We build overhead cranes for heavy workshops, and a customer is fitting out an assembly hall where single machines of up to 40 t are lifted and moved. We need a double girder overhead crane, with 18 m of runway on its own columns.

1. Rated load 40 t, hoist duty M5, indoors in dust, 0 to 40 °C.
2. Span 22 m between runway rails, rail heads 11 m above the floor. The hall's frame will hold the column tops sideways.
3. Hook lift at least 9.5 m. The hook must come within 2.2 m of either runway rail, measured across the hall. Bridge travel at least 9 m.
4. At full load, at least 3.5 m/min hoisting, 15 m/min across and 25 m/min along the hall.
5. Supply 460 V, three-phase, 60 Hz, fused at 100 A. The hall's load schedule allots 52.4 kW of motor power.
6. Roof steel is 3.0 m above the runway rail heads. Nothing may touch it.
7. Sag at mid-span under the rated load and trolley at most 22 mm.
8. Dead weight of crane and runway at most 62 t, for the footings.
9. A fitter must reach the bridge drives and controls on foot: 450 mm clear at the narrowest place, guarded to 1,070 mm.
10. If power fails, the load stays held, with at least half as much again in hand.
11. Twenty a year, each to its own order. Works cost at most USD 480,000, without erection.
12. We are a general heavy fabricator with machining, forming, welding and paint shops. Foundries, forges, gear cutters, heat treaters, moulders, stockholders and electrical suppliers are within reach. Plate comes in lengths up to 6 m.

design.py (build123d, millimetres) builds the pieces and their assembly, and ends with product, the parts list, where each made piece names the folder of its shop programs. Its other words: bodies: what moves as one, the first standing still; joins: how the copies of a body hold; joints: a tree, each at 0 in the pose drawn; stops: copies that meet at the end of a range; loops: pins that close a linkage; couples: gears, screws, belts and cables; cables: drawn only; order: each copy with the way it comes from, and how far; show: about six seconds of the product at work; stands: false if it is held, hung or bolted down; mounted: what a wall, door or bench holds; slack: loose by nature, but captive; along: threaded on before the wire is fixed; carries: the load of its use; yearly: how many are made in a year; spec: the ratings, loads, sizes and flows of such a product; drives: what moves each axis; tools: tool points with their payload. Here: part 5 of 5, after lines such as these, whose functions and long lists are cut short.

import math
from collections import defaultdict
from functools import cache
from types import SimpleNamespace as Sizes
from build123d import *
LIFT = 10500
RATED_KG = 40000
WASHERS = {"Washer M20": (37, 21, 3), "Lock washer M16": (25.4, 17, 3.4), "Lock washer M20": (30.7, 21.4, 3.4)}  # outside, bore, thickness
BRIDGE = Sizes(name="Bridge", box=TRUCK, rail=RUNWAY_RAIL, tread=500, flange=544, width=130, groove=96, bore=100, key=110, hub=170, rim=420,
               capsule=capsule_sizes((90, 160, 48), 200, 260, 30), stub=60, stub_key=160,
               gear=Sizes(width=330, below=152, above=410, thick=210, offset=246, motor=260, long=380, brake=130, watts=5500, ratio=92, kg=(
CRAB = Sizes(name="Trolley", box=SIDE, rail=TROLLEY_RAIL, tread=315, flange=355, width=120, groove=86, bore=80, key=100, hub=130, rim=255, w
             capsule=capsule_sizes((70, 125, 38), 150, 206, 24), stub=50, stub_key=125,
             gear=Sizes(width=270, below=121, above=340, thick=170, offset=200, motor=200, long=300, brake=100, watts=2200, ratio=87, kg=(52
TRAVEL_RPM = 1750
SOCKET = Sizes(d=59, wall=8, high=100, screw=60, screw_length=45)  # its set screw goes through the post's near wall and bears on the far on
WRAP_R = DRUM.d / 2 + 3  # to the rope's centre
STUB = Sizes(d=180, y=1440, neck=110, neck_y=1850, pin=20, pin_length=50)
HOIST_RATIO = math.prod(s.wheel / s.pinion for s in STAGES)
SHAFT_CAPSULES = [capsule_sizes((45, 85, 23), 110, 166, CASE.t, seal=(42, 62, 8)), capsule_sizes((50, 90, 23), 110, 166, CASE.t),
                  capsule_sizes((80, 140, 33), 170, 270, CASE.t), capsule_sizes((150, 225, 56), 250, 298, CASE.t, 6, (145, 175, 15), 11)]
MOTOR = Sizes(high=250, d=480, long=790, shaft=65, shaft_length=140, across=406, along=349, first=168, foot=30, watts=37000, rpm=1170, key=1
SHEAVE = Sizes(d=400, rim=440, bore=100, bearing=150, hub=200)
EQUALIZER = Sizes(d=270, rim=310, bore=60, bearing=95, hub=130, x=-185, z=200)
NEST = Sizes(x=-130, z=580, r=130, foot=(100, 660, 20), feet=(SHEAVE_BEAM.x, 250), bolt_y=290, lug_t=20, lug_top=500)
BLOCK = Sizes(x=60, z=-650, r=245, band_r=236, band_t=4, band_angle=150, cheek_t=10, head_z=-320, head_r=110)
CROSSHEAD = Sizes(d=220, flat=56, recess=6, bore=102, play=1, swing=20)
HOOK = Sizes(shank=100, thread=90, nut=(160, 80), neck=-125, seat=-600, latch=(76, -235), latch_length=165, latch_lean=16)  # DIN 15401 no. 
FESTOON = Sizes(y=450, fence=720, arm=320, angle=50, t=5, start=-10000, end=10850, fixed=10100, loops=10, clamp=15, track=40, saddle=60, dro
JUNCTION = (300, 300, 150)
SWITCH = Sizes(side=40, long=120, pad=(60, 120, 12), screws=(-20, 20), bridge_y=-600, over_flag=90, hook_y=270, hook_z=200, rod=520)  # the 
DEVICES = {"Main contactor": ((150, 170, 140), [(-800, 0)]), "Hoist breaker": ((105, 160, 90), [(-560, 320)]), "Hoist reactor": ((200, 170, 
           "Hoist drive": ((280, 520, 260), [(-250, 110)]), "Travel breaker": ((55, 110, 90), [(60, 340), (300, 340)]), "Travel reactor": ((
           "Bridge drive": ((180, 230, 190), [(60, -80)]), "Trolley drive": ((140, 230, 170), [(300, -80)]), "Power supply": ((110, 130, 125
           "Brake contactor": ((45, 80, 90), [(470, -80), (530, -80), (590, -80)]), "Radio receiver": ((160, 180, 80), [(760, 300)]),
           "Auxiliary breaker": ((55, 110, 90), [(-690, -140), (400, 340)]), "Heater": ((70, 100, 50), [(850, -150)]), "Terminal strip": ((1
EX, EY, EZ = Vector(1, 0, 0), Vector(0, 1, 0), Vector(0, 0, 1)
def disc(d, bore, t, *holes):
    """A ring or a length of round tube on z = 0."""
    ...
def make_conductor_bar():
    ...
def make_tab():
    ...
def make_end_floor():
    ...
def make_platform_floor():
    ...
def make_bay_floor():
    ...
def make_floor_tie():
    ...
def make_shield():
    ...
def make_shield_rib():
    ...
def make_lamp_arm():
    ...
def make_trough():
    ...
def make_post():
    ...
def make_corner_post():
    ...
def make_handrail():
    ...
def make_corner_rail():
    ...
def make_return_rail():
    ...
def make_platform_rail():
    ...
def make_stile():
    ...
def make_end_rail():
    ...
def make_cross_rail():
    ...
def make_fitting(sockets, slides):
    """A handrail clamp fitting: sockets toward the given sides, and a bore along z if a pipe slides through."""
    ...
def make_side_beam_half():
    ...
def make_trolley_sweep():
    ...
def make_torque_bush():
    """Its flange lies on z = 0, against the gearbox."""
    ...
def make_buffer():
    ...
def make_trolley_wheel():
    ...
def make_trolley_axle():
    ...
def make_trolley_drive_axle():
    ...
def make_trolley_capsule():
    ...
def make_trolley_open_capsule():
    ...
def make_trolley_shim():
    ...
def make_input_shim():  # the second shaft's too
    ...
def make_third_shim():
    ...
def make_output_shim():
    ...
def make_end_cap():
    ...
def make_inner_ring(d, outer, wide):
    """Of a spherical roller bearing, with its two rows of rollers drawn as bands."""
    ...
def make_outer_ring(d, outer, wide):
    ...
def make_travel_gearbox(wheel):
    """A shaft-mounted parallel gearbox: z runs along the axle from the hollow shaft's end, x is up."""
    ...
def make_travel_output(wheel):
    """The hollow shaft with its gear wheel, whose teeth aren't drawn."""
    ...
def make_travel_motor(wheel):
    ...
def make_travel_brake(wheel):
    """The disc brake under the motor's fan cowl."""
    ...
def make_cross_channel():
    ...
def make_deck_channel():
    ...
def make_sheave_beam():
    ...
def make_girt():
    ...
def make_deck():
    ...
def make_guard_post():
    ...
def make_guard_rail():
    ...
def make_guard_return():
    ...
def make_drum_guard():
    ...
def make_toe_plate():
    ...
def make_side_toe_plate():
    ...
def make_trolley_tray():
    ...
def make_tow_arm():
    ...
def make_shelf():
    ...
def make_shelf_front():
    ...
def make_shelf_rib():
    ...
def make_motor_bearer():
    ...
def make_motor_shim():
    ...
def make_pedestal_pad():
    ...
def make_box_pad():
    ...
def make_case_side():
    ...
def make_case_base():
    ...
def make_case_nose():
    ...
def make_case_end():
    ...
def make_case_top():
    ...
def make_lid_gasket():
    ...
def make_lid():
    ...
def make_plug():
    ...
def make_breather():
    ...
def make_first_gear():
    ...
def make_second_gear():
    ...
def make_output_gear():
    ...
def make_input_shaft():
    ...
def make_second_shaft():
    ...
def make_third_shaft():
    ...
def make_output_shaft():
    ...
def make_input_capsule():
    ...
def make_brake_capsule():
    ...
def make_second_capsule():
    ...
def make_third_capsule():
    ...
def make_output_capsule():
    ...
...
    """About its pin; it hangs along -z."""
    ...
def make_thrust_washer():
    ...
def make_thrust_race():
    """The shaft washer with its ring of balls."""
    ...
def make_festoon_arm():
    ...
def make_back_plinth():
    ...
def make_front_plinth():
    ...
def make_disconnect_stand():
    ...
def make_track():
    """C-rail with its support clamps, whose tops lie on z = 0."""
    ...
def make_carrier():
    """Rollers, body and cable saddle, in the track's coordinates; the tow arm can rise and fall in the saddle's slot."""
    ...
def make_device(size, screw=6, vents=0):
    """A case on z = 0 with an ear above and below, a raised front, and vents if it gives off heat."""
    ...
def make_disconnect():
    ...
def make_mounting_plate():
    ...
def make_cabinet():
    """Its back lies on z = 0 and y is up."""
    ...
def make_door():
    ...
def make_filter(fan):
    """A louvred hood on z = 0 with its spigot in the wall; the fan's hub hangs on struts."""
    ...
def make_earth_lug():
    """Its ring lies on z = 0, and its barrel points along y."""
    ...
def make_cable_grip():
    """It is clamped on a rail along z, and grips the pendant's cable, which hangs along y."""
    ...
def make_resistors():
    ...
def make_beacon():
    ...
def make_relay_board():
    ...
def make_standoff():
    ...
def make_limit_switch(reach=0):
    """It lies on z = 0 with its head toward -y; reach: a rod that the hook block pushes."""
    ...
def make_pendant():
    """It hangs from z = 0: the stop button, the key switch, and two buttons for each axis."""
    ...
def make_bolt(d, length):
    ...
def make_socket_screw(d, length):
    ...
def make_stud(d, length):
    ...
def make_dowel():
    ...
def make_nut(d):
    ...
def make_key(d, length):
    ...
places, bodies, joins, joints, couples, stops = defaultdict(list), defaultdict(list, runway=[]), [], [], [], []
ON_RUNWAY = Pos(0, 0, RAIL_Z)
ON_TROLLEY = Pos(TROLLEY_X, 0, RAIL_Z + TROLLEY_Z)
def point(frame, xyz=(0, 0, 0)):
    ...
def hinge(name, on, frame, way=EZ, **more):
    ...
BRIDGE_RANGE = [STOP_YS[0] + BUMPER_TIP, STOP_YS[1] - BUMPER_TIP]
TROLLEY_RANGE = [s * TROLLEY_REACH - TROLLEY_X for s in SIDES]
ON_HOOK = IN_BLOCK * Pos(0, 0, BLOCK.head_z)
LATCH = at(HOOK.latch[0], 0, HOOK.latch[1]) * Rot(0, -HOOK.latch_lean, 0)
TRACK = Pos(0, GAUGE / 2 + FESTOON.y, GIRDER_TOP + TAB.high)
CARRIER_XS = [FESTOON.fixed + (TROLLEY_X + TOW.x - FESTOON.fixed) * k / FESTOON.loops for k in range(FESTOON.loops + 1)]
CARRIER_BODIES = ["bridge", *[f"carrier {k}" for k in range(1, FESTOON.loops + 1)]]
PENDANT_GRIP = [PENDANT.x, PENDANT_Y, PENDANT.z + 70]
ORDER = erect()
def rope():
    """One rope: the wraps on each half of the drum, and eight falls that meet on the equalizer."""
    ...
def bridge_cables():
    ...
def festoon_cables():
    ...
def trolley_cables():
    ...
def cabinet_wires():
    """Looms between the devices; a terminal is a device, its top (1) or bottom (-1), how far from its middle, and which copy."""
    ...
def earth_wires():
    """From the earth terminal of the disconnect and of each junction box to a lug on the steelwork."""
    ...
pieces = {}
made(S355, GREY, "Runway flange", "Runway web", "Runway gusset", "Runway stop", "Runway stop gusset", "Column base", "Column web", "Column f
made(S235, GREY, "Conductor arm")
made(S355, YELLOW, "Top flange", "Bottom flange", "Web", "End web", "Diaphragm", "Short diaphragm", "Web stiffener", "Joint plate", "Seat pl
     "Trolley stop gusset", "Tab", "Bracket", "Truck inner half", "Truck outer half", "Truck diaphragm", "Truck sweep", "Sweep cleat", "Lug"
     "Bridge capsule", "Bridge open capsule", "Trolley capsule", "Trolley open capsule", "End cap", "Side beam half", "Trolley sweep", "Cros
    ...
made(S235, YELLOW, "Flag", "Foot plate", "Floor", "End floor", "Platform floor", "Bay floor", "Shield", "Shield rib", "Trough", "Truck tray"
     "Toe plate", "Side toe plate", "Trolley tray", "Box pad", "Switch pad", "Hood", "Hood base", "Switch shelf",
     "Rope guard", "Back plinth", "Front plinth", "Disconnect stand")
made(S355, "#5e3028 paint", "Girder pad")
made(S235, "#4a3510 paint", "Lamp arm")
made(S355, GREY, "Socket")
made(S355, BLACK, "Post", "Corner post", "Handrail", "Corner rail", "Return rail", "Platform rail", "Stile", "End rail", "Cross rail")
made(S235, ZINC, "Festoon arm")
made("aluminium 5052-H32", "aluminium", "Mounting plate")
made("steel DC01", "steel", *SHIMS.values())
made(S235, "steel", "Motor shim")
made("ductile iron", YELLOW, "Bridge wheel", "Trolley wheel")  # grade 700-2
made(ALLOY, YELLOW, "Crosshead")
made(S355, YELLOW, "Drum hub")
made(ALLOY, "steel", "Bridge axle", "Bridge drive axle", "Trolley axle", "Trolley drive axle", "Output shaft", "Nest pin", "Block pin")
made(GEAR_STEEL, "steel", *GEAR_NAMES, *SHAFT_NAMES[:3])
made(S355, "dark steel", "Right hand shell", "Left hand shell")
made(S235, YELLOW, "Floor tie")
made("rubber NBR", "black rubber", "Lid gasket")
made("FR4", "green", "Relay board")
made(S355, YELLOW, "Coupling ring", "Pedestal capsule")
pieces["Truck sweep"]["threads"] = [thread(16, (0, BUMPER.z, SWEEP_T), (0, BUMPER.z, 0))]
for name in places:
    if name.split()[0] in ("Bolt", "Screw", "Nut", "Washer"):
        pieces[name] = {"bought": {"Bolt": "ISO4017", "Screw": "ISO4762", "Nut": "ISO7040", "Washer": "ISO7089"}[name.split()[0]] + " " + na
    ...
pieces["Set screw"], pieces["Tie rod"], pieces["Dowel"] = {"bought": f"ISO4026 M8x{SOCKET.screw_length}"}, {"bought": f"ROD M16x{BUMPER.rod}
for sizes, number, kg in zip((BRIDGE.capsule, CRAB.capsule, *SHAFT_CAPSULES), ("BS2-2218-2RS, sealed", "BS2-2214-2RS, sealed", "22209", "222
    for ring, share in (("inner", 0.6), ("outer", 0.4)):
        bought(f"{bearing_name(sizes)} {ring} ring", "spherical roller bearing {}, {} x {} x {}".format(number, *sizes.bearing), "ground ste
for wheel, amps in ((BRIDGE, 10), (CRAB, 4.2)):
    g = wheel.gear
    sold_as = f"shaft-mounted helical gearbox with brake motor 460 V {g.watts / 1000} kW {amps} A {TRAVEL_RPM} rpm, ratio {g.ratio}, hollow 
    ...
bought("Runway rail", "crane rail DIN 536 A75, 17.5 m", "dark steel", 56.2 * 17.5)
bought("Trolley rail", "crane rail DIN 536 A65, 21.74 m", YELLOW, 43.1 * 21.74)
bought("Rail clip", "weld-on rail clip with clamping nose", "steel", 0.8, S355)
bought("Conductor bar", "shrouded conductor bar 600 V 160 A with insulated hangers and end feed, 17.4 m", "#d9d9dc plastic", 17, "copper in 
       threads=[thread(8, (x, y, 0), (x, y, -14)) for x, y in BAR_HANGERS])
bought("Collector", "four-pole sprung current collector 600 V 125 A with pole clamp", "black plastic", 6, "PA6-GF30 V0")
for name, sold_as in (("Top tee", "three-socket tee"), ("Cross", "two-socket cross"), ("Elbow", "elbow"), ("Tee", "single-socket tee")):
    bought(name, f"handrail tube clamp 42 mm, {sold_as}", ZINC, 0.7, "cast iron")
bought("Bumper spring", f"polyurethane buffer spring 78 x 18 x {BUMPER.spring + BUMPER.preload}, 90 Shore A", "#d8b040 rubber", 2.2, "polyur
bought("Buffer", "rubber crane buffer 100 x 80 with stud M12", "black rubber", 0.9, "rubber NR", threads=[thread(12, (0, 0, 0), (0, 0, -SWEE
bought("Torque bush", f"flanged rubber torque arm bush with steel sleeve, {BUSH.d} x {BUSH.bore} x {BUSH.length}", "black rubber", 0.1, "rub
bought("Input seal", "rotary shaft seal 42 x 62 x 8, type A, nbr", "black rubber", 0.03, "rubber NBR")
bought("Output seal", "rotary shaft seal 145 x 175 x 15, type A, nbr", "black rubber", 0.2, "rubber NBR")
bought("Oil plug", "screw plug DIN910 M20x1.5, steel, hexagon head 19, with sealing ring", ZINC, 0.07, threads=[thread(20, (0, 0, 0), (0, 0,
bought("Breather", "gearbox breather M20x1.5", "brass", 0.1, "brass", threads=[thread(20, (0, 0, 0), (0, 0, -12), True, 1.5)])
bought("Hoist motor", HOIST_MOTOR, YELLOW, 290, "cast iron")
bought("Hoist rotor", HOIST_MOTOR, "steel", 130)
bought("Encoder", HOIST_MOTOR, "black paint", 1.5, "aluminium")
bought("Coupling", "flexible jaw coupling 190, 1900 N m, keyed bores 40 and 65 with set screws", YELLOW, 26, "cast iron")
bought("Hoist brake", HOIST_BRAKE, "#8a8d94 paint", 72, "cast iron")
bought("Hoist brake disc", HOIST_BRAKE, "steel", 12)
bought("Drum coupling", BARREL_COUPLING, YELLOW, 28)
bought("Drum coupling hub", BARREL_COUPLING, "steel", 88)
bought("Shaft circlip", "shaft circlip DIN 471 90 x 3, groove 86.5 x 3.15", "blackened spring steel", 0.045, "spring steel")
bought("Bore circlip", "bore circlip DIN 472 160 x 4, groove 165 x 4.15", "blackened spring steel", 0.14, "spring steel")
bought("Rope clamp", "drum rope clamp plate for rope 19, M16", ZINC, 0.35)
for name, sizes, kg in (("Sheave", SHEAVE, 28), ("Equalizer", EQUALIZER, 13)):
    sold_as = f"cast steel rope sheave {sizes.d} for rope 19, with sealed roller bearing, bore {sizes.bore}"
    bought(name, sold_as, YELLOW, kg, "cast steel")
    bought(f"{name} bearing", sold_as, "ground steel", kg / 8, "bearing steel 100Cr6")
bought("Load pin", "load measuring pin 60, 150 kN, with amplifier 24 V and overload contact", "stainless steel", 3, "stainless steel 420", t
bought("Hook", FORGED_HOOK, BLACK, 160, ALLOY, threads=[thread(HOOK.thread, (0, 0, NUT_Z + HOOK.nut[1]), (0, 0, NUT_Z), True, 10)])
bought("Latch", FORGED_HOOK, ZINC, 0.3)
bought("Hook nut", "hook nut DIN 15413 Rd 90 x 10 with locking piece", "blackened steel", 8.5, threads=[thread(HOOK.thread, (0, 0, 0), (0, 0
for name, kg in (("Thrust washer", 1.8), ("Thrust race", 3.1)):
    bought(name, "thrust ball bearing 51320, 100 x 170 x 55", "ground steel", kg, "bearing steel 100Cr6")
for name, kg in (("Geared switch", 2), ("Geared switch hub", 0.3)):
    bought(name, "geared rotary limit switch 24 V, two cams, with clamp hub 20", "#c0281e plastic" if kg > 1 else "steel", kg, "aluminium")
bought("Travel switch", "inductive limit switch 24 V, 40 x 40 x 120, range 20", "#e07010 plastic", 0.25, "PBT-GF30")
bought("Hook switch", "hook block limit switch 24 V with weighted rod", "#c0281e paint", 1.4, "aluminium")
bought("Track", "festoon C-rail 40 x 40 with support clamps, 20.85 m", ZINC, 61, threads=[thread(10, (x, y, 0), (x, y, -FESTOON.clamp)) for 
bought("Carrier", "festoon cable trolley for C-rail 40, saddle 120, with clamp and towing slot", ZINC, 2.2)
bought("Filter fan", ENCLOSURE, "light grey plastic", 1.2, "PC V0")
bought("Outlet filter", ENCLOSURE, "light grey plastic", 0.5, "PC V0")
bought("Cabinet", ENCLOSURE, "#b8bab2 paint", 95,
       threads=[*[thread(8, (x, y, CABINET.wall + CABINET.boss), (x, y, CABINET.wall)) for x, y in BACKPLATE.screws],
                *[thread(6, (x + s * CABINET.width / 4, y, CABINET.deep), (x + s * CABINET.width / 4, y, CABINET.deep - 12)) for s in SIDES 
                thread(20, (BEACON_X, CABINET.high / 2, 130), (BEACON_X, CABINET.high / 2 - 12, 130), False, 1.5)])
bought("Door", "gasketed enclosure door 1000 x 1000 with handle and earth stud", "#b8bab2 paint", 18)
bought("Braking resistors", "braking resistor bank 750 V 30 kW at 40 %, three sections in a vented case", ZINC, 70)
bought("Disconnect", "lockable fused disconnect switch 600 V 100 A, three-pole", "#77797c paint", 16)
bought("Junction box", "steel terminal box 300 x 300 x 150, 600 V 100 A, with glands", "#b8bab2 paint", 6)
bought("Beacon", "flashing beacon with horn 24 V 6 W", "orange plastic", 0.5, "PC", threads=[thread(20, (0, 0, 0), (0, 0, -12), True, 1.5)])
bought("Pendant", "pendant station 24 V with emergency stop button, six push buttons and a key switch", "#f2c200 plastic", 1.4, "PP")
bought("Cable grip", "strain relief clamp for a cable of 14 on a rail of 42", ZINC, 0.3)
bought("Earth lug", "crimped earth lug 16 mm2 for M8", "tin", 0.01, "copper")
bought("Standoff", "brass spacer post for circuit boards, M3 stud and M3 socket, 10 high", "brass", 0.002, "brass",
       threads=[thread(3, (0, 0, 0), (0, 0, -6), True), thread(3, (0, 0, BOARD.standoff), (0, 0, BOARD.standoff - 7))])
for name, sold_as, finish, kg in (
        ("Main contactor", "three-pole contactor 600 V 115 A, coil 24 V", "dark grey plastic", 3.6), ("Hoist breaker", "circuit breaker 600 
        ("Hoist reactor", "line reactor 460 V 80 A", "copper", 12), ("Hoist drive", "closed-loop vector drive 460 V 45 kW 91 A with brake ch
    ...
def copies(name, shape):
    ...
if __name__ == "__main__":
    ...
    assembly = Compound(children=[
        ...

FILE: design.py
        *copies("End floor", make_end_floor()),  # End floor
        *copies("Bay floor", make_bay_floor()),  # Bay floor
        *copies("Floor tie", make_floor_tie()),  # Floor tie
        *copies("Shield", make_shield()),  # Shield
        *copies("Shield rib", make_shield_rib()),  # Shield rib
        *copies("Lamp arm", make_lamp_arm()),  # Lamp arm
        *copies("Trough", make_trough()),  # Trough
        *copies("Back plinth", make_back_plinth()),  # Back plinth
        *copies("Front plinth", make_front_plinth()),  # Front plinth
        *copies("Disconnect stand", make_disconnect_stand()),  # Disconnect stand
        *copies("Platform floor", make_platform_floor()),  # Platform floor
        *copies("Tab", make_tab()),  # Tab
        *copies("Box pad", make_box_pad()),  # Box pad
        *copies("Dowel", make_dowel()),  # Dowel
        *copies("Bolt M24x55", make_bolt(24, 55)),  # Bolt M24x55
        *copies("Torque bush", make_torque_bush()),  # Torque bush
        *copies("Bridge gearbox", make_travel_gearbox(BRIDGE)),  # Bridge gearbox
        *copies("Bridge gearbox output", make_travel_output(BRIDGE)),  # Bridge gearbox output
        *copies("Bridge motor", make_travel_motor(BRIDGE)),  # Bridge motor
        *copies("Bridge brake", make_travel_brake(BRIDGE)),  # Bridge brake
        *copies("End cap", make_end_cap()),  # End cap
        *copies("Lock washer M20", disc(*WASHERS["Lock washer M20"])),  # Lock washer M20
        *copies("Bolt M20x45", make_bolt(20, 45)),  # Bolt M20x45
        *copies("Washer M20", disc(*WASHERS["Washer M20"])),  # Washer M20
        *copies("Bolt M20x60", make_bolt(20, 60)),  # Bolt M20x60
        *copies("Post", make_post()),  # Post
        *copies("Tee", make_fitting([EX], True)),  # Tee
        *copies("Elbow", make_fitting([EX, -EZ], False)),  # Elbow
        *copies("Handrail", make_handrail()),  # Handrail
        *copies("Cross", make_fitting([EX, -EX], True)),  # Cross
        *copies("Top tee", make_fitting([EX, -EX, -EZ], False)),  # Top tee
        *copies("Corner rail", make_corner_rail()),  # Corner rail
        *copies("Return rail", make_return_rail()),  # Return rail
        *copies("Corner post", make_corner_post()),  # Corner post
        *copies("Cable grip", make_cable_grip()),  # Cable grip
        *copies("Stile", make_stile()),  # Stile
        *copies("Platform rail", make_platform_rail()),  # Platform rail
        *copies("End rail", make_end_rail()),  # End rail
        *copies("Cross rail", make_cross_rail()),  # Cross rail
        *copies("Set screw", make_stud(8, SOCKET.screw_length)),  # Set screw
        *copies("Cabinet", make_cabinet()),  # Cabinet
        *copies("Outlet filter", make_filter(False)),  # Outlet filter
        *copies("Filter fan", make_filter(True)),  # Filter fan
        *copies("Mounting plate", make_mounting_plate()),  # Mounting plate
        *copies("Bolt M8x20", make_bolt(8, 20)),  # Bolt M8x20
        *copies("Main contactor", make_device(DEVICES["Main contactor"][0])),  # Main contactor
        *copies("Hoist breaker", make_device(DEVICES["Hoist breaker"][0])),  # Hoist breaker
        *copies("Hoist reactor", make_device(DEVICES["Hoist reactor"][0])),  # Hoist reactor
        *copies("Hoist drive", make_device(DEVICES["Hoist drive"][0], vents=8)),  # Hoist drive
        *copies("Travel breaker", make_device(DEVICES["Travel breaker"][0])),  # Travel breaker
        *copies("Travel reactor", make_device(DEVICES["Travel reactor"][0])),  # Travel reactor
        *copies("Bridge drive", make_device(DEVICES["Bridge drive"][0], vents=8)),  # Bridge drive
        *copies("Trolley drive", make_device(DEVICES["Trolley drive"][0], vents=8)),  # Trolley drive
        *copies("Power supply", make_device(DEVICES["Power supply"][0], vents=8)),  # Power supply
        *copies("Brake contactor", make_device(DEVICES["Brake contactor"][0])),  # Brake contactor
        *copies("Radio receiver", make_device(DEVICES["Radio receiver"][0])),  # Radio receiver
        *copies("Auxiliary breaker", make_device(DEVICES["Auxiliary breaker"][0])),  # Auxiliary breaker
        *copies("Heater", make_device(DEVICES["Heater"][0])),  # Heater
        *copies("Terminal strip", make_device(DEVICES["Terminal strip"][0])),  # Terminal strip
        *copies("Screw M6x10", make_socket_screw(6, 10)),  # Screw M6x10
        *copies("Standoff", make_standoff()),  # Standoff
        *copies("Relay board", make_relay_board()),  # Relay board
        *copies("Screw M3x6", make_socket_screw(3, 6)),  # Screw M3x6
        *copies("Beacon", make_beacon()),  # Beacon
        *copies("Door", make_door()),  # Door
        *copies("Braking resistors", make_resistors()),  # Braking resistors
        *copies("Bolt M10x16", make_bolt(10, 16)),  # Bolt M10x16
        *copies("Disconnect", make_disconnect()),  # Disconnect
        *copies("Bolt M8x12", make_bolt(8, 12)),  # Bolt M8x12
        *copies("Junction box", make_device(JUNCTION, 8)),  # Junction box
        *copies("Earth lug", make_earth_lug()),  # Earth lug
        *copies("Conductor bar", make_conductor_bar()),  # Conductor bar
        *copies("Bolt M8x16", make_bolt(8, 16)),  # Bolt M8x16
        *copies("Side beam half", make_side_beam_half()),  # Side beam half
        *copies("Sheave beam", make_sheave_beam()),  # Sheave beam
        *copies("Girt", make_girt()),  # Girt
        *copies("Cross channel", make_cross_channel()),  # Cross channel
        *copies("Deck channel", make_deck_channel()),  # Deck channel
        *copies("Deck", make_deck()),  # Deck
        *copies("Shelf", make_shelf()),  # Shelf
        *copies("Shelf rib", make_shelf_rib()),  # Shelf rib
        *copies("Shelf front", make_shelf_front()),  # Shelf front
        *copies("Motor bearer", make_motor_bearer()),  # Motor bearer
        *copies("Hood base", make_hood_base()),  # Hood base
        *copies("Pedestal pad", make_pedestal_pad()),  # Pedestal pad
        *copies("Trolley tray", make_trolley_tray()),  # Trolley tray
        *copies("Tow arm", make_tow_arm()),  # Tow arm
        *copies("Guard post", make_guard_post()),  # Guard post
        *copies("Guard rail", make_guard_rail()),  # Guard rail
        *copies("Toe plate", make_toe_plate()),  # Toe plate
        *copies("Guard return", make_guard_return()),  # Guard return
        *copies("Side toe plate", make_side_toe_plate()),  # Side toe plate
        *copies("Drum guard", make_drum_guard()),  # Drum guard
        *copies("Trolley wheel", make_trolley_wheel()),  # Trolley wheel
        *copies("Trolley axle", make_trolley_axle()),  # Trolley axle
        *copies("Key 22x14x100", make_key(80, 100)),  # Key 22x14x100
        *copies("Bearing 70x125 inner ring", make_inner_ring(*CRAB.capsule.bearing)),  # Bearing 70x125 inner ring
        *copies("Bearing 70x125 outer ring", make_outer_ring(*CRAB.capsule.bearing)),  # Bearing 70x125 outer ring
        *copies("Trolley shim", make_trolley_shim()),  # Trolley shim
        *copies("Trolley capsule", make_trolley_capsule()),  # Trolley capsule
        *copies("Trolley drive axle", make_trolley_drive_axle()),  # Trolley drive axle
        *copies("Key 14x9x125", make_key(50, 125)),  # Key 14x9x125
        *copies("Trolley open capsule", make_trolley_open_capsule()),  # Trolley open capsule
        *copies("Trolley gearbox", make_travel_gearbox(CRAB)),  # Trolley gearbox
        *copies("Trolley gearbox output", make_travel_output(CRAB)),  # Trolley gearbox output
        *copies("Trolley motor", make_travel_motor(CRAB)),  # Trolley motor
        *copies("Trolley brake", make_travel_brake(CRAB)),  # Trolley brake
        *copies("Trolley sweep", make_trolley_sweep()),  # Trolley sweep
        *copies("Buffer", make_buffer()),  # Buffer
        *copies("Case base", make_case_base()),  # Case base
        *copies("Case side", make_case_side()),  # Case side
        *copies("Case nose", make_case_nose()),  # Case nose
        *copies("Case end", make_case_end()),  # Case end
        *copies("Case top", make_case_top()),  # Case top
        *copies("First gear", make_first_gear()),  # First gear
        *copies("Second gear", make_second_gear()),  # Second gear
        *copies("Output gear", make_output_gear()),  # Output gear
        *copies("Output shaft", make_output_shaft()),  # Output shaft
        *copies("Key 40x22x140", make_key(160, 140)),  # Key 40x22x140
        *copies("Third shaft", make_third_shaft()),  # Third shaft
        *copies("Key 25x14x80", make_key(90, 80)),  # Key 25x14x80
        *copies("Second shaft", make_second_shaft()),  # Second shaft
        *copies("Key 18x11x50", make_key(60, 50)),  # Key 18x11x50
        *copies("Input shaft", make_input_shaft()),  # Input shaft
        *copies("Bearing 45x85 inner ring", make_inner_ring(*SHAFT_CAPSULES[0].bearing)),  # Bearing 45x85 inner ring
        *copies("Bearing 45x85 outer ring", make_outer_ring(*SHAFT_CAPSULES[0].bearing)),  # Bearing 45x85 outer ring
        *copies("Input shim", make_input_shim()),  # Input shim
        *copies("Brake capsule", make_brake_capsule()),  # Brake capsule
        *copies("Input seal", make_seal(*SHAFT_CAPSULES[0].seal)),  # Input seal
        *copies("Input capsule", make_input_capsule()),  # Input capsule
        *copies("Bolt M12x40", make_bolt(12, 40)),  # Bolt M12x40
        *copies("Bearing 50x90 inner ring", make_inner_ring(*SHAFT_CAPSULES[1].bearing)),  # Bearing 50x90 inner ring
        *copies("Bearing 50x90 outer ring", make_outer_ring(*SHAFT_CAPSULES[1].bearing)),  # Bearing 50x90 outer ring
        *copies("Second capsule", make_second_capsule()),  # Second capsule
        *copies("Bearing 80x140 inner ring", make_inner_ring(*SHAFT_CAPSULES[2].bearing)),  # Bearing 80x140 inner ring
        *copies("Bearing 80x140 outer ring", make_outer_ring(*SHAFT_CAPSULES[2].bearing)),  # Bearing 80x140 outer ring
        *copies("Third shim", make_third_shim()),  # Third shim
        *copies("Third capsule", make_third_capsule()),  # Third capsule
        *copies("Bearing 150x225 inner ring", make_inner_ring(*SHAFT_CAPSULES[3].bearing)),  # Bearing 150x225 inner ring
        *copies("Bearing 150x225 outer ring", make_outer_ring(*SHAFT_CAPSULES[3].bearing)),  # Bearing 150x225 outer ring
        *copies("Output shim", make_output_shim()),  # Output shim
        *copies("Output capsule", make_output_capsule()),  # Output capsule
        *copies("Output open capsule", make_output_open_capsule()),  # Output open capsule
        *copies("Output seal", make_seal(*SHAFT_CAPSULES[3].seal)),  # Output seal
        *copies("Key 12x8x90", make_key(40, 90)),  # Key 12x8x90
        *copies("Key 36x20x250", make_key(140, 250)),  # Key 36x20x250
        *copies("Drum coupling", make_drum_coupling()),  # Drum coupling
        *copies("Drum coupling hub", make_drum_coupling_hub()),  # Drum coupling hub
        *copies("Lid gasket", make_lid_gasket()),  # Lid gasket
        *copies("Lid", make_lid()),  # Lid
        *copies("Bolt M10x25", make_bolt(10, 25)),  # Bolt M10x25
        *copies("Breather", make_breather()),  # Breather
        *copies("Oil plug", make_plug()),  # Oil plug
        *copies("Left hand shell", make_left_hand_shell()),  # Left hand shell
        *copies("Right hand shell", make_right_hand_shell()),  # Right hand shell
        *copies("Drum hub", make_drum_hub()),  # Drum hub
        *copies("Hub disc", make_hub_disc()),  # Hub disc
        *copies("Hub flange", make_hub_flange()),  # Hub flange
        *copies("Drum stub", make_drum_stub()),  # Drum stub
        *copies("Stub disc", make_stub_disc()),  # Stub disc
        *copies("Stub flange", make_stub_flange()),  # Stub flange
        *copies("Coupling ring", make_coupling_ring()),  # Coupling ring
        *copies("Rope clamp", make_rope_clamp()),  # Rope clamp
        *copies("Lock washer M16", disc(*WASHERS["Lock washer M16"])),  # Lock washer M16
        *copies("Bolt M16x45", make_bolt(16, 45)),  # Bolt M16x45
        *copies("Pedestal base", make_pedestal_base()),  # Pedestal base
        *copies("Pedestal", make_pedestal()),  # Pedestal
        *copies("Switch shelf", make_switch_shelf()),  # Switch shelf
        *copies("Pedestal capsule", make_pedestal_capsule()),  # Pedestal capsule
        *copies("Bore circlip", make_bore_circlip()),  # Bore circlip
        *copies("Shaft circlip", make_shaft_circlip()),  # Shaft circlip
        *copies("Geared switch", make_geared_switch()),  # Geared switch
        *copies("Geared switch hub", disc(36, STUB.pin, 58)),  # Geared switch hub
        *copies("Coupling", make_coupling()),  # Coupling
        *copies("Motor shim", make_motor_shim()),  # Motor shim
        *copies("Hoist motor", make_hoist_motor()),  # Hoist motor
        *copies("Hoist rotor", make_hoist_rotor()),  # Hoist rotor
        *copies("Encoder", make_encoder()),  # Encoder
        *copies("Nut M20", make_nut(20)),  # Nut M20
        *copies("Bolt M20x130", make_bolt(20, 130)),  # Bolt M20x130
        *copies("Hood", make_hood()),  # Hood
        *copies("Brake plate", make_brake_plate()),  # Brake plate
        *copies("Bolt M12x90", make_bolt(12, 90)),  # Bolt M12x90
        *copies("Hoist brake", make_brake()),  # Hoist brake
        *copies("Hoist brake disc", make_brake_disc()),  # Hoist brake disc
        *copies("Screw M12x130", make_socket_screw(12, 130)),  # Screw M12x130
        *copies("Hook switch", make_limit_switch(SWITCH.rod)),  # Hook switch
        *copies("Nest foot", make_nest_foot()),  # Nest foot
        *copies("Nest cheek", make_nest_cheek()),  # Nest cheek
        *copies("Equalizer lug", make_equalizer_lug()),  # Equalizer lug
        *copies("Equalizer", make_sheave(EQUALIZER)),  # Equalizer
        *copies("Equalizer bearing", make_sheave_bearing(EQUALIZER)),  # Equalizer bearing
        *copies("Load pin", make_load_pin()),  # Load pin
        *copies("Sheave", make_sheave(SHEAVE)),  # Sheave
        *copies("Sheave bearing", make_sheave_bearing(SHEAVE)),  # Sheave bearing
        *copies("Nest pin", make_nest_pin()),  # Nest pin
        *copies("Festoon arm", make_festoon_arm()),  # Festoon arm
        *copies("Nut M10", make_nut(10)),  # Nut M10
        *copies("Carrier", make_carrier()),  # Carrier
        *copies("Track", make_track()),  # Track
        *copies("Crosshead", make_crosshead()),  # Crosshead
        *copies("Thrust washer", make_thrust_washer()),  # Thrust washer
        *copies("Thrust race", make_thrust_race()),  # Thrust race
        *copies("Hook", make_hook()),  # Hook
        *copies("Latch", make_latch()),  # Latch
        *copies("Hook nut", disc(HOOK.nut[0], HOOK.thread, HOOK.nut[1])),  # Hook nut
        *copies("Hanger", make_hanger()),  # Hanger
        *copies("Rope guard", make_rope_guard()),  # Rope guard
        *copies("Block spacer", make_block_spacer()),  # Block spacer
        *copies("Block pin", make_block_pin()),  # Block pin
        *copies("Block cheek", make_block_cheek()),  # Block cheek
        *copies("Pendant", make_pendant()),  # Pendant
    ])

# ================================================================ The product
ROPE_PER_DEGREE = 2 * math.pi * WRAP_R / 360 / 4  # hook travel: eight falls, two of them on the drum
EFFICIENCY = 0.94


def travel_drive(wheel):
    """Two gearmotors: newtons at the rails, and mm a second."""
    g, omega = wheel.gear, TRAVEL_RPM * math.pi / 30
    force = 2 * g.watts / omega * g.ratio * EFFICIENCY / (wheel.tread / 2000)
    return {"by": [f"{wheel.name} motor-1", f"{wheel.name} gearbox output-1"], "rated": round(force), "peak": round(1.5 * force), "speed": round(omega / g.ratio * wheel.tread / 2), "brake": True}


DRUM_TORQUE = MOTOR.watts / (MOTOR.rpm * math.pi / 30) * HOIST_RATIO * EFFICIENCY
next(joint for joint in joints if joint["name"] == "drum")["range"] = [0, LIFT / ROPE_PER_DEGREE]
hinge("crosshead", "block", ON_HOOK, EY, range=[-CROSSHEAD.swing, CROSSHEAD.swing], slack=True)
hinge("hook", "crosshead", ON_HOOK)
hinge("latch", "hook", ON_HOOK * LATCH, EY, range=[0, 30], holds_by="hand")  # a hand opens it, and a spring inside the bought hook shuts it

product = {
    "name": "Double box girder overhead crane, 40 t",
    "yearly": 20,

    "pieces": pieces,
    "bodies": dict(bodies),
    # Keys sit tight in P9 keyways and dowels in reamed holes; both are drawn size for size and listed as pressed
    "joins": joins,
    "joints": [
        {"name": "bridge", "type": "slide", "on": "runway", "moves": "bridge", "at": point(ON_RUNWAY), "axis": [0, 1, 0], "range": BRIDGE_RANGE},
        {"name": "trolley", "type": "slide", "on": "bridge", "moves": "trolley", "at": point(ON_TROLLEY), "axis": [1, 0, 0], "range": TROLLEY_RANGE},
        {"name": "hoist", "type": "cord", "on": "trolley", "moves": "block", "at": point(ON_TROLLEY, (BLOCK.x, 0, NEST.z)), "axis": [0, 0, -1], "range": [0, LIFT]},
        {"name": "pendant", "type": "ball", "on": "bridge", "moves": "pendant", "at": PENDANT_GRIP, "axis": [0, 0, 1], "range": [-20, 20], "slack": True},
        *joints],
    "couples": [{"follows": "hoist", "drive": "drum", "ratio": ROPE_PER_DEGREE, "drum": "Right hand shell-1"}, *couples],
    "loops": [{"between": [CARRIER_BODIES[-1], "trolley"], "type": "slot", "at": point(ON_RUNWAY * TRACK, (CARRIER_XS[-1], 0, -FESTOON.drop)), "axis": [0, 1, 0], "along": [0, 0, 1]}],
    "stops": [{"joint": "bridge", "at": BRIDGE_RANGE[0], "between": ["Bumper plunger-1", "Runway stop-1"]},
              {"joint": "bridge", "at": BRIDGE_RANGE[1], "between": ["Bumper plunger-2", "Runway stop-2"]},
              {"joint": "trolley", "at": TROLLEY_RANGE[0], "between": ["Buffer-1", "Trolley stop-1"]},
              {"joint": "trolley", "at": TROLLEY_RANGE[1], "between": ["Buffer-3", "Trolley stop-2"]}],
    "drives": [{"joint": "bridge", **travel_drive(BRIDGE)}, {"joint": "trolley", **travel_drive(CRAB)},
               {"joint": "drum", "by": ["Hoist motor-1", "Hoist rotor-1"], "rated": round(DRUM_TORQUE), "peak": round(1.5 * DRUM_TORQUE), "speed": round(6 * MOTOR.rpm / HOIST_RATIO), "brake": True}],
    "tools": [{"on": "Hook-1", "at": point(ON_HOOK, (0, 0, HOOK.seat)), "payload_kg": RATED_KG}],
    "carries": [{"on": ["Hook-1"], "newtons": round(9.81 * RATED_KG)}],
    # The wiring:
    # 460 V, three phases and earth, 100 A: conductor bars > collector > supply cable (4 x 35 mm2) > disconnect > terminal strip > main contactor > a breaker, a reactor and a drive for each axis.
    # Earth: fourth bar > collector > disconnect and terminal strip > a core in every cable; wires of their own bond the walkway, the far girder, the trolley frame, the cabinet and its doors.
    # 24 V, 10 A: an auxiliary breaker ahead of the main contactor > power supply > relay board, radio receiver, contactor coils, switches, load pin, beacon, heater and fan.
    # Commands: radio receiver and pendant > terminal strip > each drive's inputs.
    # Hoist motor, 60 A, with its thermostats: hoist drive, 91 A > hoist cable (4 x 25 mm2) > festoon > trolley's junction box. Its encoder reaches that drive by screened pairs of the control cable.
    # Bridge motors, 10 A each: bridge drive, 31 A > left and right motor cables (4 x 4 mm2, with cores for brake and thermostats).
    # Trolley motors, 4.2 A each: trolley drive, 14 A > trolley cable (4 x 2.5 mm2, with cores for brakes and thermostats) > festoon > junction box.
    # Brakes, 460 V: one brake contactor for each axis, fed by the second auxiliary breaker behind the main contactor and closed by its drive; a brake's cores run in its motor's cable.
    # Braking resistors: the drives' choppers > resistor cable.
    # Geared switch and load pin (control cable) > relay board > the hoist drive's permits for up and down.
    # Trolley switch (control cable) and bridge switch (its own cable) > relay board > the drives' full-speed inputs: over a flag the drive only creeps, and can creep back.
    # Stop button (pendant cable), radio stop and hook switch, in series > relay board > main contactor's coil: opening one cuts all drives, and all brakes close.
    # The pendant's key switch bridges the hook switch, so that the block can be lowered off it.
    "cables": [*rope(), *bridge_cables(), *festoon_cables(), *trolley_cables(), *cabinet_wires(), *earth_wires()],
    "order": ORDER,
    "show": [{"move": {"bridge": 4000, "trolley": -5500}, "seconds": 1.6}, {"move": {"drum": 6000}, "seconds": 1.4}, {"move": {"hook": 180}, "seconds": 0.5},
             {"move": {"drum": 1500}, "seconds": 1.1}, {"move": {"bridge": -1500, "trolley": 7000}, "seconds": 2}, {"move": {"drum": 5000}, "seconds": 1}],
    "spec": {"grams": 55_000_000, "volts": 460, "watts": MOTOR.watts + 2 * (BRIDGE.gear.watts + CRAB.gear.watts)},
    "stands": False,
    # The columns are anchored to their footings; their caps are also tied back to the hall, which takes the side thrust and isn't drawn
    "mounted": [f"Column base-{k + 1}" for k in range(len(places["Column base"]))],
}
